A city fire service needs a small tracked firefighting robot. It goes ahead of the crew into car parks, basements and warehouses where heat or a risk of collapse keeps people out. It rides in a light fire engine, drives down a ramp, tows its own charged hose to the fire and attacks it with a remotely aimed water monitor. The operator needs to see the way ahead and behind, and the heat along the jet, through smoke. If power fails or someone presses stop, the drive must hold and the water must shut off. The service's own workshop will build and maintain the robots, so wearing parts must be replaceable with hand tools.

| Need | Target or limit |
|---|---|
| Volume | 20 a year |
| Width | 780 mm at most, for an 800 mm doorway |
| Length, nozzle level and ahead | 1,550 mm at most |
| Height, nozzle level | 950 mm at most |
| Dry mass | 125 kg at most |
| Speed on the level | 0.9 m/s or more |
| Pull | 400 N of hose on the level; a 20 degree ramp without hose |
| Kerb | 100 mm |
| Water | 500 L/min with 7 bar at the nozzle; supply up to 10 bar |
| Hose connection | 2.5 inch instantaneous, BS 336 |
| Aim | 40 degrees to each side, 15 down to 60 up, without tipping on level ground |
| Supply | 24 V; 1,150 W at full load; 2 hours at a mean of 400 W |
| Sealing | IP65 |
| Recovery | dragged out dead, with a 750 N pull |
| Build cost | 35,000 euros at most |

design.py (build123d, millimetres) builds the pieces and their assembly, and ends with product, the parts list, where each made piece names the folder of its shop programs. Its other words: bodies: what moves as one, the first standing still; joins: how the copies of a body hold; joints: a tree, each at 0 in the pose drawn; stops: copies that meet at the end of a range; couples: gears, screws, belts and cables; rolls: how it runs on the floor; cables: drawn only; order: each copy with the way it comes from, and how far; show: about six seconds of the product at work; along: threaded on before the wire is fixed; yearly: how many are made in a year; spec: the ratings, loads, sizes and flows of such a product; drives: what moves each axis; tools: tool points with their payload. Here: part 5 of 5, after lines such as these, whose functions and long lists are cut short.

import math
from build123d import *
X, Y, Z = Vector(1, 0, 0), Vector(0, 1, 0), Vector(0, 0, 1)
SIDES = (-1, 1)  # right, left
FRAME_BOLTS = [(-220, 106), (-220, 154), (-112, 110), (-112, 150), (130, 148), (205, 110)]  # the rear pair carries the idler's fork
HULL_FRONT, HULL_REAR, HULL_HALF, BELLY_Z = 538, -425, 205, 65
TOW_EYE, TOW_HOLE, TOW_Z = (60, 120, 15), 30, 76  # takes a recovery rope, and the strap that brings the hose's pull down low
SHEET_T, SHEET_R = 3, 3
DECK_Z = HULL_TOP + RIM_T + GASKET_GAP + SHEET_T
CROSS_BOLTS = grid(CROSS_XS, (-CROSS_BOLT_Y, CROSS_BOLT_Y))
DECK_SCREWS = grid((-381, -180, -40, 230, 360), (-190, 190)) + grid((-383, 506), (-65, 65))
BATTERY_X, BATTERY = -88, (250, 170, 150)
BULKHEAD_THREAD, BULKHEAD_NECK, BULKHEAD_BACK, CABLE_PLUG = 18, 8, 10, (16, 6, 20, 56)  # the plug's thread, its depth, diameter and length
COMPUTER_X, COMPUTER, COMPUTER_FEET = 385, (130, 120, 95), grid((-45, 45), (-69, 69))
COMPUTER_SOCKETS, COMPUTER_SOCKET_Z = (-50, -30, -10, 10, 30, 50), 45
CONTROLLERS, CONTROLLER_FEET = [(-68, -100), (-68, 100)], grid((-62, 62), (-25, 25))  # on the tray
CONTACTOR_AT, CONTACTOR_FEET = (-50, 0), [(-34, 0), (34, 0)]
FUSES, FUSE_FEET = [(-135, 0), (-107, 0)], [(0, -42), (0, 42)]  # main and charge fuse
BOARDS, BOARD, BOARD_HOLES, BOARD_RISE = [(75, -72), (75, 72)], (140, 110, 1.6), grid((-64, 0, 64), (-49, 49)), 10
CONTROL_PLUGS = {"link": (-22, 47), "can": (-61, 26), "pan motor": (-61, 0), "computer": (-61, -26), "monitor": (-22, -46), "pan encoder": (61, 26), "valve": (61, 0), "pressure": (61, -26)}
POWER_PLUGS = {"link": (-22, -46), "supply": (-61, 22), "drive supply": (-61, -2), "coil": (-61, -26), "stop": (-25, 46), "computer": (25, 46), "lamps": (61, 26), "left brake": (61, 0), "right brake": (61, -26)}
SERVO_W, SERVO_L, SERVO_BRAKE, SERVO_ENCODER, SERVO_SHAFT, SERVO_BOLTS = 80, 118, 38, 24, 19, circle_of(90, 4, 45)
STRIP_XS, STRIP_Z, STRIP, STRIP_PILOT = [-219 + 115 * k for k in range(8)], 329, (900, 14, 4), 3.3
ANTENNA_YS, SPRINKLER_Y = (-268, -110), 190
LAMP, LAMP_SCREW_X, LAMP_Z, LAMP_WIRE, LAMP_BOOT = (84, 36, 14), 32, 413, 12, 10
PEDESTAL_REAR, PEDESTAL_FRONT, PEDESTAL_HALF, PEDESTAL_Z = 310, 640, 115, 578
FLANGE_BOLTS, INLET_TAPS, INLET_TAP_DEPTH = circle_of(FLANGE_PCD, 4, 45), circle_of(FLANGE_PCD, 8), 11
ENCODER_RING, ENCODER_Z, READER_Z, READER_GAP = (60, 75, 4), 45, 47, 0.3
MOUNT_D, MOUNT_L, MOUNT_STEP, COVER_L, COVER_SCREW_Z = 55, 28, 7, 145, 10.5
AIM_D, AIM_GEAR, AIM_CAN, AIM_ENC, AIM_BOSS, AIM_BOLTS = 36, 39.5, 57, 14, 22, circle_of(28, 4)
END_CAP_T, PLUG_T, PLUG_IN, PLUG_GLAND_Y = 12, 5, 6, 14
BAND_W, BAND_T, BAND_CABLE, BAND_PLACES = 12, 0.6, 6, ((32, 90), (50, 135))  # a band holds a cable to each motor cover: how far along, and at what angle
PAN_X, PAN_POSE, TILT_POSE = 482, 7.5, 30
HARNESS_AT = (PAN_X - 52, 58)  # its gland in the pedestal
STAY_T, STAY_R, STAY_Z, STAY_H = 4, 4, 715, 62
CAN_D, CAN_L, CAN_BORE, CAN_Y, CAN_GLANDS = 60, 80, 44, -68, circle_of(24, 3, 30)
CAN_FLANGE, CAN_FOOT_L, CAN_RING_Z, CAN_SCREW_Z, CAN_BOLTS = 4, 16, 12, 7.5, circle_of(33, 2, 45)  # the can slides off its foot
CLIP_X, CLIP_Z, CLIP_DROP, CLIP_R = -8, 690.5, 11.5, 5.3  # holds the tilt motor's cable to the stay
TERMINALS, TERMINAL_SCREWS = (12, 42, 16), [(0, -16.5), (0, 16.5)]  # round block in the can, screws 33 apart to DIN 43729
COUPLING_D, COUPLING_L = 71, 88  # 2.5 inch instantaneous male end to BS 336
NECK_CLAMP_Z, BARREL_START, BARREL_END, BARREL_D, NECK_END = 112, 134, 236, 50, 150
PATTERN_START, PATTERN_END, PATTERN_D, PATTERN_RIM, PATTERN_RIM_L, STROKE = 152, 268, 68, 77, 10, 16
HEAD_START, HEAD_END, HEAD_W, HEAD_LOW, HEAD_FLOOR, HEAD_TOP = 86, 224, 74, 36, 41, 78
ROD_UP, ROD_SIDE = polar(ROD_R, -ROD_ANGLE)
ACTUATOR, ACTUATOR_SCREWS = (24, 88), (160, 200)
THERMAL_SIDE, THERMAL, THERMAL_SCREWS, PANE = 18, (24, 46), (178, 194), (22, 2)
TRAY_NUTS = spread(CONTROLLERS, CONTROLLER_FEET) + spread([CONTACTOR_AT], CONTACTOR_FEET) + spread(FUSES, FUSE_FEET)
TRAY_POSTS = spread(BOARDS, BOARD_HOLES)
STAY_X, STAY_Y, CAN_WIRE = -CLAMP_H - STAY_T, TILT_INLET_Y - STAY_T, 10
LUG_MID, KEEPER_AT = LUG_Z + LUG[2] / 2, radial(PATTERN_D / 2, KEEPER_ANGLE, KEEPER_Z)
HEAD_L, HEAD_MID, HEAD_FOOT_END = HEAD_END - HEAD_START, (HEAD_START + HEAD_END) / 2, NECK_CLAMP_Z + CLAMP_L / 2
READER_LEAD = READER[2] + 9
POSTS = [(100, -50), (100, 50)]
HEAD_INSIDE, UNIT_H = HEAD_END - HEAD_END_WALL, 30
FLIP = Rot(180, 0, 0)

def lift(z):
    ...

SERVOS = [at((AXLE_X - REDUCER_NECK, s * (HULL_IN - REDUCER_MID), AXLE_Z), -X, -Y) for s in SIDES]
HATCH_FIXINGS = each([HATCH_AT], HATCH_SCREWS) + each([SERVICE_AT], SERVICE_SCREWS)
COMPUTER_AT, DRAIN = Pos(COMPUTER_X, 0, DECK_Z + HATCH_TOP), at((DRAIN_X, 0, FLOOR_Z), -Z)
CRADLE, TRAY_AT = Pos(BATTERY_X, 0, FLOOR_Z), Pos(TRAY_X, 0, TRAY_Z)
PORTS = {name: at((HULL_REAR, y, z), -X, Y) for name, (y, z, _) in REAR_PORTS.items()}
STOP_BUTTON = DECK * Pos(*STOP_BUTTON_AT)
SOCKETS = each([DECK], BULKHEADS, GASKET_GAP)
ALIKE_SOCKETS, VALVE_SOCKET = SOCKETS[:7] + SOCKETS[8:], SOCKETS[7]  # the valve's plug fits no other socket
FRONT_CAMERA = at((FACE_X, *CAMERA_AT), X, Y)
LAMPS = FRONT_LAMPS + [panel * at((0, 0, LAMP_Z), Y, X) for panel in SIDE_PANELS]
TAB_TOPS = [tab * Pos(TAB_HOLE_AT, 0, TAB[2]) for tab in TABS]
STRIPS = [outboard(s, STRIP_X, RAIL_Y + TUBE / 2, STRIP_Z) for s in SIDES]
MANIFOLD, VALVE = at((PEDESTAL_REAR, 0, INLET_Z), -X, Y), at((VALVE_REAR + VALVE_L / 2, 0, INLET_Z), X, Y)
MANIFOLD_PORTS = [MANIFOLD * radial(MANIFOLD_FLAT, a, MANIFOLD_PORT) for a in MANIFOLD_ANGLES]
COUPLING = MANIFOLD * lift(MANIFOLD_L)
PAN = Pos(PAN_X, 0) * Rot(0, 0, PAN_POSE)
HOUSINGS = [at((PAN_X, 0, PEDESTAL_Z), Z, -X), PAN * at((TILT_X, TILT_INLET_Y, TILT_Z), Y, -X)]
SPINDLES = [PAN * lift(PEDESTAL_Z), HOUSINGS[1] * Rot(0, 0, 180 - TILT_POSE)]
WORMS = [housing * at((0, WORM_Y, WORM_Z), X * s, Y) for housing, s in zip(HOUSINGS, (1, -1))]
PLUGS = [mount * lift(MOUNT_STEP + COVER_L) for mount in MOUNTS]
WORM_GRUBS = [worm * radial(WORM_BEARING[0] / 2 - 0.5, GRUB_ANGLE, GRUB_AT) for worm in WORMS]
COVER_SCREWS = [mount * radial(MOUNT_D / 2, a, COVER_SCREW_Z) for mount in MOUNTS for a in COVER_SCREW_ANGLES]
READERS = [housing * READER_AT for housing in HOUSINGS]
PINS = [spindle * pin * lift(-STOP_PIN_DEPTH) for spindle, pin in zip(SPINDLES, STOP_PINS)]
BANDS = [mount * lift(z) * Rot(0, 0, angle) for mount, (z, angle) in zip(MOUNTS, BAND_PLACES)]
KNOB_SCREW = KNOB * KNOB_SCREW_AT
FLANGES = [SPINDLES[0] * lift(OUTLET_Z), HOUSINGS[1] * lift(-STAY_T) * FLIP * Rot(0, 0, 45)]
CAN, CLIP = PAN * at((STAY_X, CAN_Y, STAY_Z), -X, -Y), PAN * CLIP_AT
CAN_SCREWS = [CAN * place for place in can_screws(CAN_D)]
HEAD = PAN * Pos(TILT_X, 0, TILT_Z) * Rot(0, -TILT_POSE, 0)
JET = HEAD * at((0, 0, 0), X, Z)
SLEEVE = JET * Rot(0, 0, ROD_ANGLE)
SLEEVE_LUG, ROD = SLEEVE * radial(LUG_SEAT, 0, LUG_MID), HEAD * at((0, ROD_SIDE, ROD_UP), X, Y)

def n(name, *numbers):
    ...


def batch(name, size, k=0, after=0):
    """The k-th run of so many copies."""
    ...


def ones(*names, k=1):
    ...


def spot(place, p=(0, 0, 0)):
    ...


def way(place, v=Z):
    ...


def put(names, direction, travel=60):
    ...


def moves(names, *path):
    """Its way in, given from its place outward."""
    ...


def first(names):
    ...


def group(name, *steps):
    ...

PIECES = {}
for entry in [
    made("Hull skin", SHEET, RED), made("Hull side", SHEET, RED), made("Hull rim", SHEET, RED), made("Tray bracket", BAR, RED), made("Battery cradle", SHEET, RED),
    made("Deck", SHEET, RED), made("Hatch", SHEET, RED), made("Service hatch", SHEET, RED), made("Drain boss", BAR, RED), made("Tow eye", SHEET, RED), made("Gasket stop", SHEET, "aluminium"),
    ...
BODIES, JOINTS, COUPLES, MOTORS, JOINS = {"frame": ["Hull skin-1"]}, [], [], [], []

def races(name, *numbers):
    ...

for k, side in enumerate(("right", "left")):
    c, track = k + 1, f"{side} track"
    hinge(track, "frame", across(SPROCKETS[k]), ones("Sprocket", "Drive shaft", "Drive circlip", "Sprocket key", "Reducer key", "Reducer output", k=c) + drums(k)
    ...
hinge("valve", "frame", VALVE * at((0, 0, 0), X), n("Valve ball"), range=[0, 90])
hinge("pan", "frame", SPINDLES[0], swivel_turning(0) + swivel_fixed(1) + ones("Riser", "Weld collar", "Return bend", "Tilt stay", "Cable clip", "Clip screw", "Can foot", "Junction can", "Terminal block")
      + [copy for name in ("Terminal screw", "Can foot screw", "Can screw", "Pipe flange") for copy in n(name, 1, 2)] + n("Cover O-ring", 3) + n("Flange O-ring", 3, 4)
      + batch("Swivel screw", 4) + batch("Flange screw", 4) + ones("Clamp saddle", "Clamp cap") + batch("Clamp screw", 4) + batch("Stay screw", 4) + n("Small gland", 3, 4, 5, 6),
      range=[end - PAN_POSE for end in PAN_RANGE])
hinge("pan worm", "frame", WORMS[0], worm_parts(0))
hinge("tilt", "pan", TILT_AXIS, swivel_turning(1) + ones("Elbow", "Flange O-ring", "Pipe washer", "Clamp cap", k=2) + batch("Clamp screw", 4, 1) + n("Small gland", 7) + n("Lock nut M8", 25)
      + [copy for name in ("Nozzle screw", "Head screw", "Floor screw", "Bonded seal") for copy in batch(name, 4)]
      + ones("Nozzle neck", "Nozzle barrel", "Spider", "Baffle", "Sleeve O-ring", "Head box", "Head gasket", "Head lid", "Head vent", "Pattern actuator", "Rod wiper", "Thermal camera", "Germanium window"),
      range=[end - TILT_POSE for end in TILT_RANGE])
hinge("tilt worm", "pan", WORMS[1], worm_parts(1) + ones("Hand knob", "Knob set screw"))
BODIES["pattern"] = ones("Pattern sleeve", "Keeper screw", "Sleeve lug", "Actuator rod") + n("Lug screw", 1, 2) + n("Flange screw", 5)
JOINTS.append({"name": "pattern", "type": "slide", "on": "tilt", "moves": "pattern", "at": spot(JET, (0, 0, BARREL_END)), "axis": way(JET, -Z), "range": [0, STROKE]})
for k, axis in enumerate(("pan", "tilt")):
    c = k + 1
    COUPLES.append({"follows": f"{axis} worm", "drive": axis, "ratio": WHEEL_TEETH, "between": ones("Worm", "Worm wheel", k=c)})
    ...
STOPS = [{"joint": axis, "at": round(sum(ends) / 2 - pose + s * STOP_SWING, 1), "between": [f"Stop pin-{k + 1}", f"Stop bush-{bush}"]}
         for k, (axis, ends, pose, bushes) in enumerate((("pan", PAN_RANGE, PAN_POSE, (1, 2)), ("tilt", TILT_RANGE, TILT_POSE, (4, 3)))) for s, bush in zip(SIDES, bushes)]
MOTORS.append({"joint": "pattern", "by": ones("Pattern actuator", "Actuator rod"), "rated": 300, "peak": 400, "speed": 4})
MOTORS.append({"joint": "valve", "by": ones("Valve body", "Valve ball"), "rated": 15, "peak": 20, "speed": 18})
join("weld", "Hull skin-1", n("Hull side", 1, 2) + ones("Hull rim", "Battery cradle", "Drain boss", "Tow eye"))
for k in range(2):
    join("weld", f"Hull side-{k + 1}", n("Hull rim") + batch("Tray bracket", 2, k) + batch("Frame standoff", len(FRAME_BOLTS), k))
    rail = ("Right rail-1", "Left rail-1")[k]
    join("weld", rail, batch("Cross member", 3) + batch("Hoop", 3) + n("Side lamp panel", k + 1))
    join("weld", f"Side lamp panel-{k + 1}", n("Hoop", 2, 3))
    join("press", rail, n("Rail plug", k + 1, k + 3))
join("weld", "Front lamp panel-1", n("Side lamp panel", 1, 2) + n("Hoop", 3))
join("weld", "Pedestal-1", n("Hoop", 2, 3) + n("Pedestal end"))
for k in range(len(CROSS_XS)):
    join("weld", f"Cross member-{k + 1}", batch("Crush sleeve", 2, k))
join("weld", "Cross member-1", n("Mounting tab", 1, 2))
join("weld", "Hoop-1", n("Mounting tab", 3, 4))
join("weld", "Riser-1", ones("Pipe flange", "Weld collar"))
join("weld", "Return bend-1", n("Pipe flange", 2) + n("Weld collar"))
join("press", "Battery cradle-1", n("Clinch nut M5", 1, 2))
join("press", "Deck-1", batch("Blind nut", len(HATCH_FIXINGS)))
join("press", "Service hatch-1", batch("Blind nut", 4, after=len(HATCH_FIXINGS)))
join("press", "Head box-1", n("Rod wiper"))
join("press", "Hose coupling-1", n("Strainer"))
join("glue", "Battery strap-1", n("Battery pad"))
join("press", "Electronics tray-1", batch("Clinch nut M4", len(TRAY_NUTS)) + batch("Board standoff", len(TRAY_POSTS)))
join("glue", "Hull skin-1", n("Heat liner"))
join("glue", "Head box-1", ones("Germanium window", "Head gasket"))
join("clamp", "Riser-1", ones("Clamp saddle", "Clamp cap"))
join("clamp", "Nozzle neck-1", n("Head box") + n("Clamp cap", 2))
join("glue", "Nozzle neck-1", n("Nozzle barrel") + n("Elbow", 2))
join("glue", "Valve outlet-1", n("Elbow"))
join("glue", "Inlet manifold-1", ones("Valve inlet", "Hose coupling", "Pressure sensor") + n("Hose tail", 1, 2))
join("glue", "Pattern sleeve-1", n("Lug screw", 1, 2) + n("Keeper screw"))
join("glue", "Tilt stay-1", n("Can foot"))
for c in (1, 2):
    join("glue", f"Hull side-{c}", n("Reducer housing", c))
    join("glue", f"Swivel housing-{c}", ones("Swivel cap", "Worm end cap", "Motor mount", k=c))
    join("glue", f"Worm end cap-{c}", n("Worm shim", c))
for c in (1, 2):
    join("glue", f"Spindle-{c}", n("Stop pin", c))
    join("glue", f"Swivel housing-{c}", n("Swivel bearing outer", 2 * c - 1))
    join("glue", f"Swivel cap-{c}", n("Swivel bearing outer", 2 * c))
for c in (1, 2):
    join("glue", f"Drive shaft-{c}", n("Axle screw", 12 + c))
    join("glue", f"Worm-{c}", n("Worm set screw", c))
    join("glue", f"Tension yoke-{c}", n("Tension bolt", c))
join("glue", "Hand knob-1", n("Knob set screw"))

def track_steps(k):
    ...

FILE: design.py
def swivel_steps(k):
    c, name, up, worm = k + 1, ("pan", "tilt")[k], Vector(way(HOUSINGS[k])), Vector(way(WORMS[k]))
    return [
        group(f"{name} wheel", first(n("Worm wheel", c)), put(n("Encoder ring", c), up)),
        group(f"{name} spindle", first(n("Spindle", c)), put(n("Stop pin", c), PINS[k]), put(n("Dirt O-ring", c), -up, 80), put(n("Swivel cap", c), -up, 80), put(races("Swivel bearing", 2 * c), -up, 70),
              put(n("Wheel key", c), way(SPINDLES[k], X)), put([f"@{name} wheel"], -up), put(races("Swivel bearing", 2 * c - 1), -up), put(n("Spindle circlip", c), -up),
              put(n("Guard O-ring", c), -up), put(n("Pressure O-ring", c), -up)),
        group(f"{name} motor", first(n("Motor mount", c)), put(ones("Aim motor gearbox", "Aim motor", "Aim motor shaft", k=c), worm), put(batch("Aim motor screw", 4, k), -worm), put(n("Cover O-ring", c), worm, 140)),
        group(f"{name} motor cover", first(n("Motor cover", c)), put(n("Cable band", c), worm, 160), put(n("Cover plug", c), worm), put(n("Small gland", c), worm)),
        group(f"{name} end cap", first(n("Worm end cap", c)), put(n("Worm seal", c), worm), put(n("Worm shim", c), worm)),
        group(f"{name} reader", first(n("Encoder reader", c)), put(n("Reader O-ring", c), READERS[k] * FLIP)),
        group(f"{name} gearbox", first(n("Swivel housing", c)), put([f"@{name} spindle"], up, 80), put(batch("Swivel screw", 2, k, 4) + batch("Stop bush", 2, k), up), put(batch("Stop screw", 2, k), up),
              moves(n("Worm", c), way(WORMS[k], X * 3.3), worm * 160),  # lifted clear of the wheel until its bearings centre it
              put(races("Worm bearing", 2 * c - 1), worm), put(races("Worm bearing", 2 * c), -worm), put([f"@{name} end cap"], -worm), put(batch("End cap screw", 4, k), -worm),
              put([f"@{name} motor"], worm), put(batch("Mount screw", 4, k), worm, 160), put(n("Worm set screw", c), WORM_GRUBS[k]), put([f"@{name} motor cover"], worm, 160),
              *[put(n("Cover screw", j + 1), COVER_SCREWS[j]) for j in (2 * k, 2 * k + 1)], put(n("Grease nipple", c), way(HOUSINGS[k], Y)),
              put([f"@{name} reader"], READERS[k]), put(batch("Reader screw", 2, k), READERS[k])),
    ]


def flange_screws(name, flange):
    """Each comes in sideways past the pipe's bend."""
    return [moves(n(name, k + 1), Vector(way(flange)) * 22, Vector(way(flange, Vector(p))) * 2.5, Vector(way(flange)) * 260) for k, p in enumerate(FLANGE_BOLTS)]


AHEAD, LEFT, ALONG, ABOVE = Vector(way(PAN, X)), Vector(way(PAN, Y)), Vector(way(JET)), Vector(way(HEAD))
ORDER = [
    first(n("Hull skin")), put(n("Drain boss"), -Z), put(n("Tow eye"), -X), group("cradle", first(n("Battery cradle")), put(n("Clinch nut M5", 1, 2), -Z, 80)), put(["@cradle"], Z, 300),
    *[group(f"hull side {k + 1}", first(n("Hull side", k + 1)), put(batch("Tray bracket", 2, k), -Y * s), put(batch("Frame standoff", len(FRAME_BOLTS), k), Y * s)) for k, s in enumerate(SIDES)],
    *[put([f"@hull side {k + 1}"], Y * s, 80) for k, s in enumerate(SIDES)], put(n("Hull rim"), Z),
    moves(n("Heat liner"), X * -150, Z * 300),
    put(n("Drain plug"), -Z), put(ones("Isolator switch", "Charge socket", "Pressure vent", "Driving camera"), -X, 70),
    put(ones("Isolator nut", "Socket nut", "Camera nut") + n("Thin nut M12", 5), X, 70),
    *track_steps(0), *track_steps(1),
    put(n("Battery"), Z, 280), group("strap", first(n("Battery strap")), put(n("Battery pad"), -Z, 110)), put(["@strap"], Z, 220), put(n("Unit screw", 1, 2), Z, 200), put(batch("Rubber buffer", 4), Z, 170),
    group("tray", first(n("Electronics tray")), put(batch("Clinch nut M4", len(TRAY_NUTS)) + batch("Board standoff", len(TRAY_POSTS)), -Z),
          put(ones("Control board", "Power board", "Main contactor", "Main fuse", "Charge fuse") + n("Servo controller", 1, 2), Z, 80), put(batch("Board screw", len(TRAY_POSTS)) + batch("Tray unit screw", len(TRAY_NUTS)), Z, 80)),
    put(["@tray"], Z, 140), put(batch("Tray screw", 4), Z, 140), put(n("Deck gasket"), Z), put(batch("Gasket stop", len(DECK_SCREWS + CROSS_BOLTS)), Z),
    group("deck", first(n("Deck")), put(batch("Blind nut", len(HATCH_FIXINGS)), -Z), put(n("Stop button"), Z), put(n("Stop button nut"), -Z)),
    put(["@deck"], Z, 80), put(batch("Deck screw", len(DECK_SCREWS)) + ones("Hatch gasket", "Service gasket"), Z), put(batch("Gasket stop", len(HATCH_FIXINGS), after=len(DECK_SCREWS + CROSS_BOLTS)), Z),
    group("service hatch", first(n("Service hatch")), put(batch("Blind nut", 4, after=len(HATCH_FIXINGS)), -Z), put(batch("Bulkhead socket", len(ALIKE_SOCKETS)) + n("Valve socket"), -Z), put(batch("Bulkhead nut", len(SOCKETS)), Z)),
    put(n("Hatch"), Z), put(["@service hatch"], Z), put(batch("Deck screw", len(HATCH_FIXINGS), after=len(DECK_SCREWS)), Z), put(n("Radio computer"), Z), put(batch("Unit screw", 4, after=2), Z, 120),
    *swivel_steps(0), *swivel_steps(1),
    group("union valve", first(ones("Valve body", "Valve ball")), put(n("Pipe washer", 5), -X), put(n("Valve inlet"), -X), put(n("Union nut"), -X),
          put(n("Pipe washer", 6), X), put(n("Valve outlet"), X), put(n("Union nut", 2), X), put(n("Pipe washer", 3), -X)),
    # the unions are done up last, when the valve's ends are tight and it and the manifold stand at their angles
    group("valve", first(n("Elbow")), put(n("Flange O-ring"), Z), put(n("Pipe washer"), -X), put(["@union valve"], -X)),
    group("manifold", first(n("Inlet manifold")), *[put(name, port) for name, port in zip((n("Hose tail"), n("Pressure sensor"), n("Hose tail", 2)), MANIFOLD_PORTS)]),
    group("coupling", first(n("Hose coupling")), put(n("Pipe washer", 4), X), put(n("Strainer"), -X)),
    group("pedestal", first(n("Pedestal")), put(n("Pedestal end"), -X)),
    group("deck frame", first(n("Right rail")), put(batch("Cross member", 3), Y), put(n("Left rail"), Y), put(batch("Crush sleeve", len(CROSS_BOLTS)), Z),
          put(batch("Hoop", 3), Z), put(n("Mounting tab", 1, 2), -X), put(n("Mounting tab", 3, 4), X),
          *[moves(n("Side lamp panel", k + 1), Y * -s * 120, Z * 200) for k, s in enumerate(SIDES)], put(n("Front lamp panel"), -Z, 150), put(["@pedestal"], Z),
          put(n("Rail plug", 1, 2), -X), put(n("Rail plug", 3, 4), X),
          *[step for k, strip in enumerate(STRIPS) for step in (put(n("Rub strip", k + 1), strip), put(batch("Strip screw", len(STRIP_XS), k), strip))],
          *[step for k, lamp in enumerate(LAMPS) for step in (put(ones("Lamp", "Lamp lens", k=k + 1), lamp), put(batch("Lamp screw", 2, k), lamp * FLIP, 30))],
          put(n("Driving camera", 2), X), put(n("Camera nut", 2), -X, 30), put(ones("Control antenna", "Video antenna") + n("Sprinkler", 1, 2), Z), put(batch("Thin nut M12", 4), -Z),
          put(["@valve"], X, 340), put(["@manifold"], -X), put(["@coupling"], -X), put(n("Small gland", 8), Z), put(["@pan gearbox"], Z), put(batch("Inlet screw", 4), -Z, 90)),
    put(["@deck frame"], Z, 150), put(batch("Deck frame screw", len(CROSS_BOLTS)), Z, 70),
    group("loop", first(n("Riser")), put(n("Pipe flange"), -Z), put(n("Weld collar"), -LEFT), put(n("Return bend"), -LEFT), put(n("Pipe flange", 2), LEFT), put(n("Flange O-ring", 3), -Z), put(n("Flange O-ring", 4), LEFT)),
    put(["@loop"], Z), *flange_screws("Swivel screw", FLANGES[0]),
    group("stay", first(n("Tilt stay")), put(n("Can foot"), -AHEAD), put(n("Can foot screw", 1, 2) + n("Small gland", 6), AHEAD), put(n("Cover O-ring", 3), -AHEAD),
          put(n("Terminal block"), -AHEAD), put(n("Terminal screw", 1, 2), -AHEAD), put(n("Clamp saddle"), AHEAD), put(batch("Stay screw", 4), -AHEAD, 120)),
    put(["@stay"], -AHEAD, 200), put(n("Clamp cap"), AHEAD, 150), put(batch("Clamp screw", 4), AHEAD, 150),
    moves(["@tilt gearbox"], LEFT * 8, AHEAD * 200), *flange_screws("Flange screw", FLANGES[1]), put(n("Hand knob"), -AHEAD), put(n("Knob set screw"), KNOB_SCREW, 10),
    group("barrel", first(n("Nozzle barrel")), put(n("Baffle"), ALONG, 120), put(n("Spider"), -ALONG), put(n("Lock nut M8", 25), -ALONG), put(n("Sleeve O-ring"), ALONG)),
    group("head", first(n("Head box")), moves(ones("Pattern actuator", "Actuator rod"), ALONG * -28.5, ABOVE * 60), put(n("Thermal camera"), ABOVE),
          put(batch("Bonded seal", 4), -ABOVE), put(batch("Floor screw", 4), -ABOVE), put(ones("Germanium window", "Rod wiper"), ALONG), put(n("Small gland", 7) + n("Head vent"), -ALONG),
          put(n("Head gasket"), ABOVE), put(n("Head lid"), ABOVE), put(batch("Head screw", 4), ABOVE)),
    group("nozzle", first(n("Elbow", 2)), put(n("Flange O-ring", 2), -LEFT), put(n("Pipe washer", 2), ALONG), put(n("Nozzle neck"), ALONG), put(["@barrel"], ALONG), put(n("Pattern sleeve"), ALONG, 120),
          put(n("Keeper screw"), SLEEVE * KEEPER_AT), put(["@head"], ABOVE), put(n("Clamp cap", 2), -ABOVE), put(batch("Clamp screw", 4, 1), -ABOVE, 90),
          put(n("Sleeve lug"), SLEEVE_LUG), put(n("Lug screw", 1, 2), SLEEVE_LUG), put(n("Flange screw", 5), ALONG)),
    put(["@nozzle"], LEFT, 100), put(batch("Nozzle screw", 4), LEFT, 90),
    # the can is threaded onto its cables, and slid shut when they are on their terminals
    group("can", first(n("Junction can")), put(n("Small gland", 3, 4, 5), -AHEAD)), put(["@can"], -AHEAD), *[put(n("Can screw", k + 1), place, 14) for k, place in enumerate(CAN_SCREWS)],
    put(n("Cable clip"), CLIP, 30), put(n("Clip screw"), CLIP, 30), put(batch("Cable plug", len(ALIKE_SOCKETS)) + n("Valve plug"), Z, 30),
]


# ---- Electrics
def cable(d, *corners, finish="black rubber", hangs=False):
    """A cable round its corners, each a point on the frame or (body, point). One that hangs takes the widest bends above the deck."""
    bodies, points = zip(*[(c[0], Vector(c[1])) if isinstance(c, tuple) and isinstance(c[0], str) else ("frame", Vector(c)) for c in corners])
    legs = [b - a for a, b in zip(points, points[1:])]
    through = [(bodies[0], points[0], legs[0])]
    for k, (a, b) in enumerate(zip(legs, legs[1:]), 1):
        half = math.radians(a.get_angle(b)) / 2
        room = min(a.length * (0.95 if k == 1 else 0.49), b.length * (0.95 if k == len(legs) - 1 else 0.49))
        back = room if hangs and points[k].Z > DECK_Z else min(room, 5 * d * math.tan(half))
        a, b = a.normalized(), b.normalized()
        crown = points[k] + (b - a).normalized() * back * math.tan(half / 2)
        through += [(bodies[k], points[k] - a * back, a), (bodies[k], crown, a + b), (bodies[k], points[k] + b * back, b)]
    through.append((bodies[-1], points[-1], legs[-1]))
    return {"d": d, "finish": finish, "through": [[body, spot(Pos(p)), way(Location(), v.normalized())] for body, p, v in through]}


def on(body, place, *points):
    return [(body, spot(place, p)) for p in points]


def rise(point, z):
    """Straight up from a terminal to the height of its run."""
    x, y, _ = point
    return [tuple(point), (x, y, z)]


def plug(board, name, z):
    return rise(spot(TRAY_AT * Pos(*BOARDS[board]), (*(CONTROL_PLUGS, POWER_PLUGS)[board][name], BOARD_RISE - SHEET_T + BOARD[2])), z)


def drop(point, z):
    return rise(point, z)[::-1]


def below(k, z):
    """Up into a socket of the service hatch."""
    return drop(spot(SOCKETS[k], (0, 0, -BULKHEAD_BACK)), z)


def above(k, z):
    """Up out of the plug on it."""
    return rise(spot(SOCKETS[k], (0, 0, BULKHEAD_NECK + CABLE_PLUG[3])), z)


def socket(k, lead=45):
    x, y, z = spot(COMPUTER_AT, (-COMPUTER[0] / 2 - 12, COMPUTER_SOCKETS[k], COMPUTER_SOCKET_Z))
    return [(x - lead, y, z), (x, y, z)]


def to_computer(k, j, z):
    return cable(4, *above(k, z), (*socket(j, 60)[0][:2], z), *socket(j, 60))


def through_band(k, body, reach):
    return on(body, BANDS[k], *[((MOUNT_D + BAND_CABLE) / 2 + BAND_T, 0, z) for z in (-reach, reach)])


def behind(place, depth, lead, x=0):
    """From the back of a part in a panel, straight inward."""
    return [spot(place, (x, 0, -depth)), spot(place, (x, 0, -depth - lead))]


def terminal(k, end, y):
    return spot(TRAY_AT * Pos(*CONTROLLERS[k]), (end * 45, y, 44))


def motor_plug(k, x, level):
    """Off the motor's plug, round the tray's rear edge and up."""
    start = spot(SERVOS[k], (x, SERVO_W / 2 + 6, SERVO_L - 4))
    return [start, *rise((level[0], *start[1:]), level[1])]


def can_gland(k, lead):
    return on("pan", CAN, (*CAN_GLANDS[k], CAN_L + lead), (*CAN_GLANDS[k], CAN_FOOT_L + TERMINALS[2]))


def motor_gland(k, body, lead):
    return on(body, PLUGS[k], (-PLUG_GLAND_Y, 0, MOUNT_L + AIM_GEAR + AIM_CAN + AIM_ENC - MOUNT_STEP - COVER_L), (-PLUG_GLAND_Y, 0, PLUG_T + 14 + lead))


MINUS, PLUS = [spot(CRADLE * lift(SHEET_T), (*p, BATTERY[2] + 12)) for p in POSTS]
FUSE_OUT, FUSE_IN, CHARGE_IN, CHARGE_OUT = [spot(TRAY_AT * Pos(*fuse), (0, s * 26, 24)) for fuse in FUSES for s in SIDES]
SWITCHED, UNSWITCHED = [spot(TRAY_AT * Pos(*CONTACTOR_AT), (0, s * 13, 58)) for s in SIDES]
COIL = spot(TRAY_AT * Pos(*CONTACTOR_AT), (27, 0, 30))
THERMAL_BACK = HEAD_INSIDE - THERMAL[1] - 2
LIVE = "red rubber"

# Supply rails
#   25 V, 150 A: battery - main fuse - isolator - contactor, 25 mm2; all rails below take 139 A at their peaks together
#   29.4 V, 10 A: charge socket - 15 A fuse - main fuse - battery, 2.5 mm2
#   25 V, 60 A peak, behind the contactor: each track's servo controller, 16 mm2, with its own return to the battery
#   25 V, 7.5 A, ahead of the contactor: fuse F1 of the power board, for the contactor's coil, converters and logic
#   25 V, 2 A, ahead of the contactor: fuse F4, for the lamps alone, so a burnt lamp lead takes nothing else with it
#   25 V, 7.5 A, behind the contactor: fuse F2, for the control board's four bridges
#   25 V, 2 A, behind the contactor: fuse F3, for the track brakes, which so cannot lift unless the motors have power
#   12 V, 2.5 A: converter on the power board, for the radio computer, which feeds both driving cameras
#   5 V, 1 A and 3.3 V: converters on the control board, for its processor, encoders, pressure sensor and thermal camera
# Loads
#   track motors: servo controllers, by a phase cable and an encoder cable each; commanded over CAN from the control board, which caps their draw at 1,000 W together
#   track brakes: a switch on the power board, fed through the stop button, by a lead each
#   pan motor and its encoder: bridge 1, by the cable that arches over the deck; pan reader: its own lead
#   tilt motor (bridge 2), pattern actuator (bridge 3), tilt reader, thermal camera: monitor harness to the terminals in the junction can, and three leads from there, the actuator and the camera sharing one
#   valve: bridge 4 holds it open, it shuts itself without power, and its end switch reports that; pressure sensor: analogue input; lamps: a switch on the power board, in one chain
#   stop button: its two contacts break the contactor's coil and the brakes' supply, so all drives stop, the brakes close and the valve shuts
#   inclination sensor in the radio computer: shuts the valve on a slope of over 8 degrees, to the side or nose up
#   slack hose: the control board opens the valve only after the robot has backed off 0.3 m, and bars driving ahead while it is open
CABLES = [
    cable(9, *rise(PLUS, 272), *drop(FUSE_IN, 272), finish=LIVE),
    cable(9, *rise(FUSE_OUT, 284), (40, 112, 284), (-240, 112, 284), (-300, 122, 205), *behind(PORTS["isolator"], 48, 30, -8)[:1], finish=LIVE),
    cable(9, *behind(PORTS["isolator"], 48, 85, 8), (-230, 138, 274), (60, 138, 274), (150, UNSWITCHED[1], UNSWITCHED[2]), Vector(UNSWITCHED) - X * 4, finish=LIVE),
    *[cable(7, *rise(Vector(SWITCHED) + Z * 6, 295), *drop(terminal(k, -1, -s * 22), 295), finish=LIVE) for k, s in enumerate(SIDES)],
    *[cable(7, *rise(terminal(k, -1, -s * 8), 278), *drop(MINUS, 278)) for k, s in enumerate(SIDES)],
    cable(3, *rise(Vector(UNSWITCHED) + Z * 6, 286), *plug(1, "supply", 286)[::-1], finish=LIVE),
    cable(3, *rise(Vector(SWITCHED) + Z * 6, 282), *plug(1, "drive supply", 282)[::-1], finish=LIVE),
    cable(3, *rise(MINUS, 290), *plug(1, "supply", 290)[::-1]),
    cable(3.5, *rise(FUSE_OUT, 250), *drop(CHARGE_IN, 250), finish=LIVE),
    cable(3.5, *behind(PORTS["socket"], 22, 60, 5), (-260, 122, 256), (60, 122, 256), *drop(CHARGE_OUT, 256), finish=LIVE),
    cable(3.5, *behind(PORTS["socket"], 22, 60, -5), (-260, -122, 256), (-40, -122, 256), *drop(MINUS, 256)),
    cable(5, *behind(STOP_BUTTON, 47, 30), (-290, -140, 243), (-240, -130, 288), (60, -130, 288), *plug(1, "stop", 288)[::-1]),
    cable(3, COIL, Vector(COIL) + X * 18, (COIL[0] + 18, 0, 262), *plug(1, "coil", 262)[::-1]),
    cable(6, *plug(1, "link", 245), *plug(0, "link", 245)[::-1], finish="grey rubber"),
    cable(4, *plug(0, "can", 272), *drop(terminal(0, 1, 20), 272), finish="grey rubber"),
    cable(4, *rise(terminal(0, 1, 8), 276), *drop(terminal(1, 1, -8), 276), finish="grey rubber"),
    *[cable(8, *motor_plug(k, -s * 7, (108, 282)), *drop(terminal(k, -1, s * 16), 282), finish="orange rubber") for k, s in enumerate(SIDES)],
    *[cable(5, *motor_plug(k, s * 7, (96, 294)), *drop(terminal(k, 1, s * 20), 294), finish="green rubber") for k, s in enumerate(SIDES)],
    *[cable(4, *motor_plug(k, 0, (82, 268)), (300, s * 50, 268), *plug(1, name, 268)[::-1]) for k, (s, name) in enumerate(zip(SIDES, ("right brake", "left brake")))],
    # to the sockets in the service hatch; each has a spare loop under it, so that the hatch lifts aside
    *[cable(d, *plug(board, name, z), *below(k, z)) for d, board, name, k, z in ((6, 0, "pan motor", 0, 280), (4, 1, "computer", 1, 266), (4, 0, "computer", 8, 270), (4, 0, "pan encoder", 3, 292),
                                                                               (6, 0, "monitor", 4, 276), (4, 1, "lamps", 5, 296), (4, 0, "pressure", 6, 258), (5, 0, "valve", 7, 284))],
    cable(4, *behind(PORTS["camera"], 12, 30), (-300, -100, 215), (-240, -100, 270), (40, -100, 270), *below(2, 290)),
    # from the plugs on them
    cable(6, *above(0, 425), (30, -82, 412), (-8, -72, 447), (-113, -64, 447), (-113, -56, 333), (-5, -50, 333), *motor_gland(0, "frame", 150)[::-1], hangs=True),
    to_computer(1, 2, 410), to_computer(8, 3, 410), to_computer(2, 5, 410),
    cable(4, *above(3, 420), (300, 150, 485), (PAN_X, 150, 500), (PAN_X, 150, PEDESTAL_Z + READER_Z), spot(READERS[0], (0, 0, READER_LEAD))),
    # the monitor harness is held as far as the band on the pan motor; from there to the can it is a free loop, more than twice as long as their greatest distance
    cable(6, *above(4, 484), (*HARNESS_AT, 484), (*HARNESS_AT, 646), (HARNESS_AT[0] - 6, 0, 646), *through_band(0, "frame", 26), *on("pan", PAN, (-249, -40, 648)), *can_gland(2, 135)),
    cable(4, *above(5, 430), (250, -150, 430), (300, -230, 385), (LAMPS[3].position.X - 60, -270, LAMP_Z), *behind(LAMPS[3], LAMP_BOOT, 35, 2)[::-1]),
    *[cable(4, *behind(LAMPS[a], LAMP_BOOT, 25, 2 * u), *behind(LAMPS[b], LAMP_BOOT, 25, 2 * v)[::-1]) for a, u, b, v in ((3, -1, 1, 1), (0, 1, 2, -1), (2, 1, 4, 1))],
    cable(4, *behind(LAMPS[1], LAMP_BOOT, 25, -2), *behind(LAMPS[0], LAMP_BOOT, 25, -2)[::-1]),
    cable(4, *above(6, 428), *drop(spot(MANIFOLD_PORTS[1], (0, 0, 54)), 428)),
    cable(5, *above(7, 482), *drop(spot(VALVE, (70, -29, -30)), 482)),
    cable(4, *behind(FRONT_CAMERA, 12, 70), (480, -98, 372), (262, -98, 372), *socket(0, 56)),
    *[cable(5, spot(top, (-9.5, 0, 20)), (-250, y, 367), *slack, (100, s * 70, 360), (228, s * 70, 362), *socket(k, 74), hangs=True)
      for top, y, s, k, slack in ((TAB_TOPS[0], ANTENNA_YS[0], -1, 1, [(-215, -150, 352), (-172, -110, 440), (-100, -95, 332), (20, -80, 332)]),
                                  (TAB_TOPS[1], ANTENNA_YS[1], 1, 4, [(-150, -20, 331), (20, 64, 331)]))],
    # on the monitor; the tilt motor's cable lies in a band on its cover and a clip on the stay
    cable(6, *motor_gland(1, "pan", 22), *on("pan", PAN, (330, -112, 768)), *through_band(1, "pan", 34)[::-1], *on("pan", PAN, (132, -128, 730), (100, -138, 600), (40, -138, 600)),
          *on("pan", CLIP, (-CLIP_DROP, -36, CLIP_R), (-CLIP_DROP, 36, CLIP_R)), *on("pan", PAN, (-156, -114, 684)), *can_gland(0, 42), hangs=True),
    cable(4, *on("pan", PAN, (STAY_X - CAN_FOOT_L, CAN_Y, STAY_Z), (12, CAN_Y, STAY_Z), (12, CAN_Y, 666)), *on("pan", READERS[1], (0, 0, READER_LEAD + 15), (0, 0, READER_LEAD))),
    cable(3, *on("tilt", HEAD, (HEAD_START + 4, 0, ROD_UP), (HEAD_START + 24, 0, ROD_UP), (HEAD_MID - 10, THERMAL_SIDE, ROD_UP), (THERMAL_BACK, THERMAL_SIDE, ROD_UP))),
    cable(6, *on("tilt", HEAD, (HEAD_INSIDE - ACTUATOR[1], -6, ROD_UP), (HEAD_START + 18, 0, ROD_UP), (42, 0, ROD_UP), (20, 72, 40)), *on("pan", PAN, (20, 76, 760), (-176, 40, 735)), *can_gland(1, 62), hangs=True),
    # hoses to the sprinklers
    *[cable(12, spot(MANIFOLD_PORTS[1 - s], (0, 0, 8)), spot(MANIFOLD_PORTS[1 - s], (0, 0, 105)), (200, s * 150, 362), (40, s * 158, 362), (-60, s * 165, 330),
            *drop(spot(top, (0, 0, -14)), 330), hangs=True) for s, top in zip(SIDES, TAB_TOPS[2:])],
]

product = {
    "name": "Tracked firefighting robot",
    "yearly": 20,
    "pieces": PIECES,
    "bodies": BODIES,
    "joins": JOINS,
    "joints": JOINTS,
    "stops": STOPS,
    "couples": COUPLES,
    "drives": MOTORS,
    "rolls": {"along": [1, 0, 0], "wheels": []},  # it runs on its two belts, and no wheel touches the floor
    "tools": [{"on": "Nozzle barrel-1", "at": spot(JET, (0, 0, BARREL_END)), "payload_kg": 5}],  # an allowance for the jet's side forces
    "cables": CABLES,
    "order": ORDER,
    "show": [
        {"move": {"valve": 90}, "seconds": 0.3},
        {"light": True, "seconds": 0.3},
        {"move": {"roll": 540, "right track": 300, "left track": 300}, "seconds": 1.6},
        {"move": {"pan": -50, "tilt": -25}, "seconds": 1.2},
        {"move": {"valve": 0, "pattern": STROKE}, "seconds": 0.6},
        {"move": {"pan": 35, "tilt": 30}, "seconds": 1.6},
        {"move": {"pan": 0, "tilt": 0, "pattern": 0}, "seconds": 0.9},
    ],
    "spec": {
        "size": [None, 700, None],
        "grams": 106000,
        "volts": 24, "watts": 1150, "ip": 65, "run_hours": 2,  # watts at full load; hours at a mean of 400 W
        "flows": [{"of": "water", "bar": 10, "in": spot(COUPLING, (20, 0, COUPLING_L - 4)), "out": spot(JET, (0, 0, PATTERN_END - 4)), "open": {"valve": 0}, "shut": {"valve": 90}}],
        "loads": [{"in": "Riser-1", "bar": 10}, {"on": "Nozzle barrel-1", "newtons": 315, "way": way(JET, -Z), "at": spot(JET, (0, 0, BARREL_END))},
                  {"on": "Hose coupling-1", "newtons": 400, "way": [-1, 0, 0], "at": spot(COUPLING, (0, 0, COUPLING_L / 2))},
                  {"on": "Tow eye-1", "newtons": 750, "way": [-1, 0, 0], "at": [HULL_REAR - TOW_EYE[0] + 8, 0, TOW_Z + TOW_EYE[2] / 2]}],  # skidded out on closed brakes
    },
}
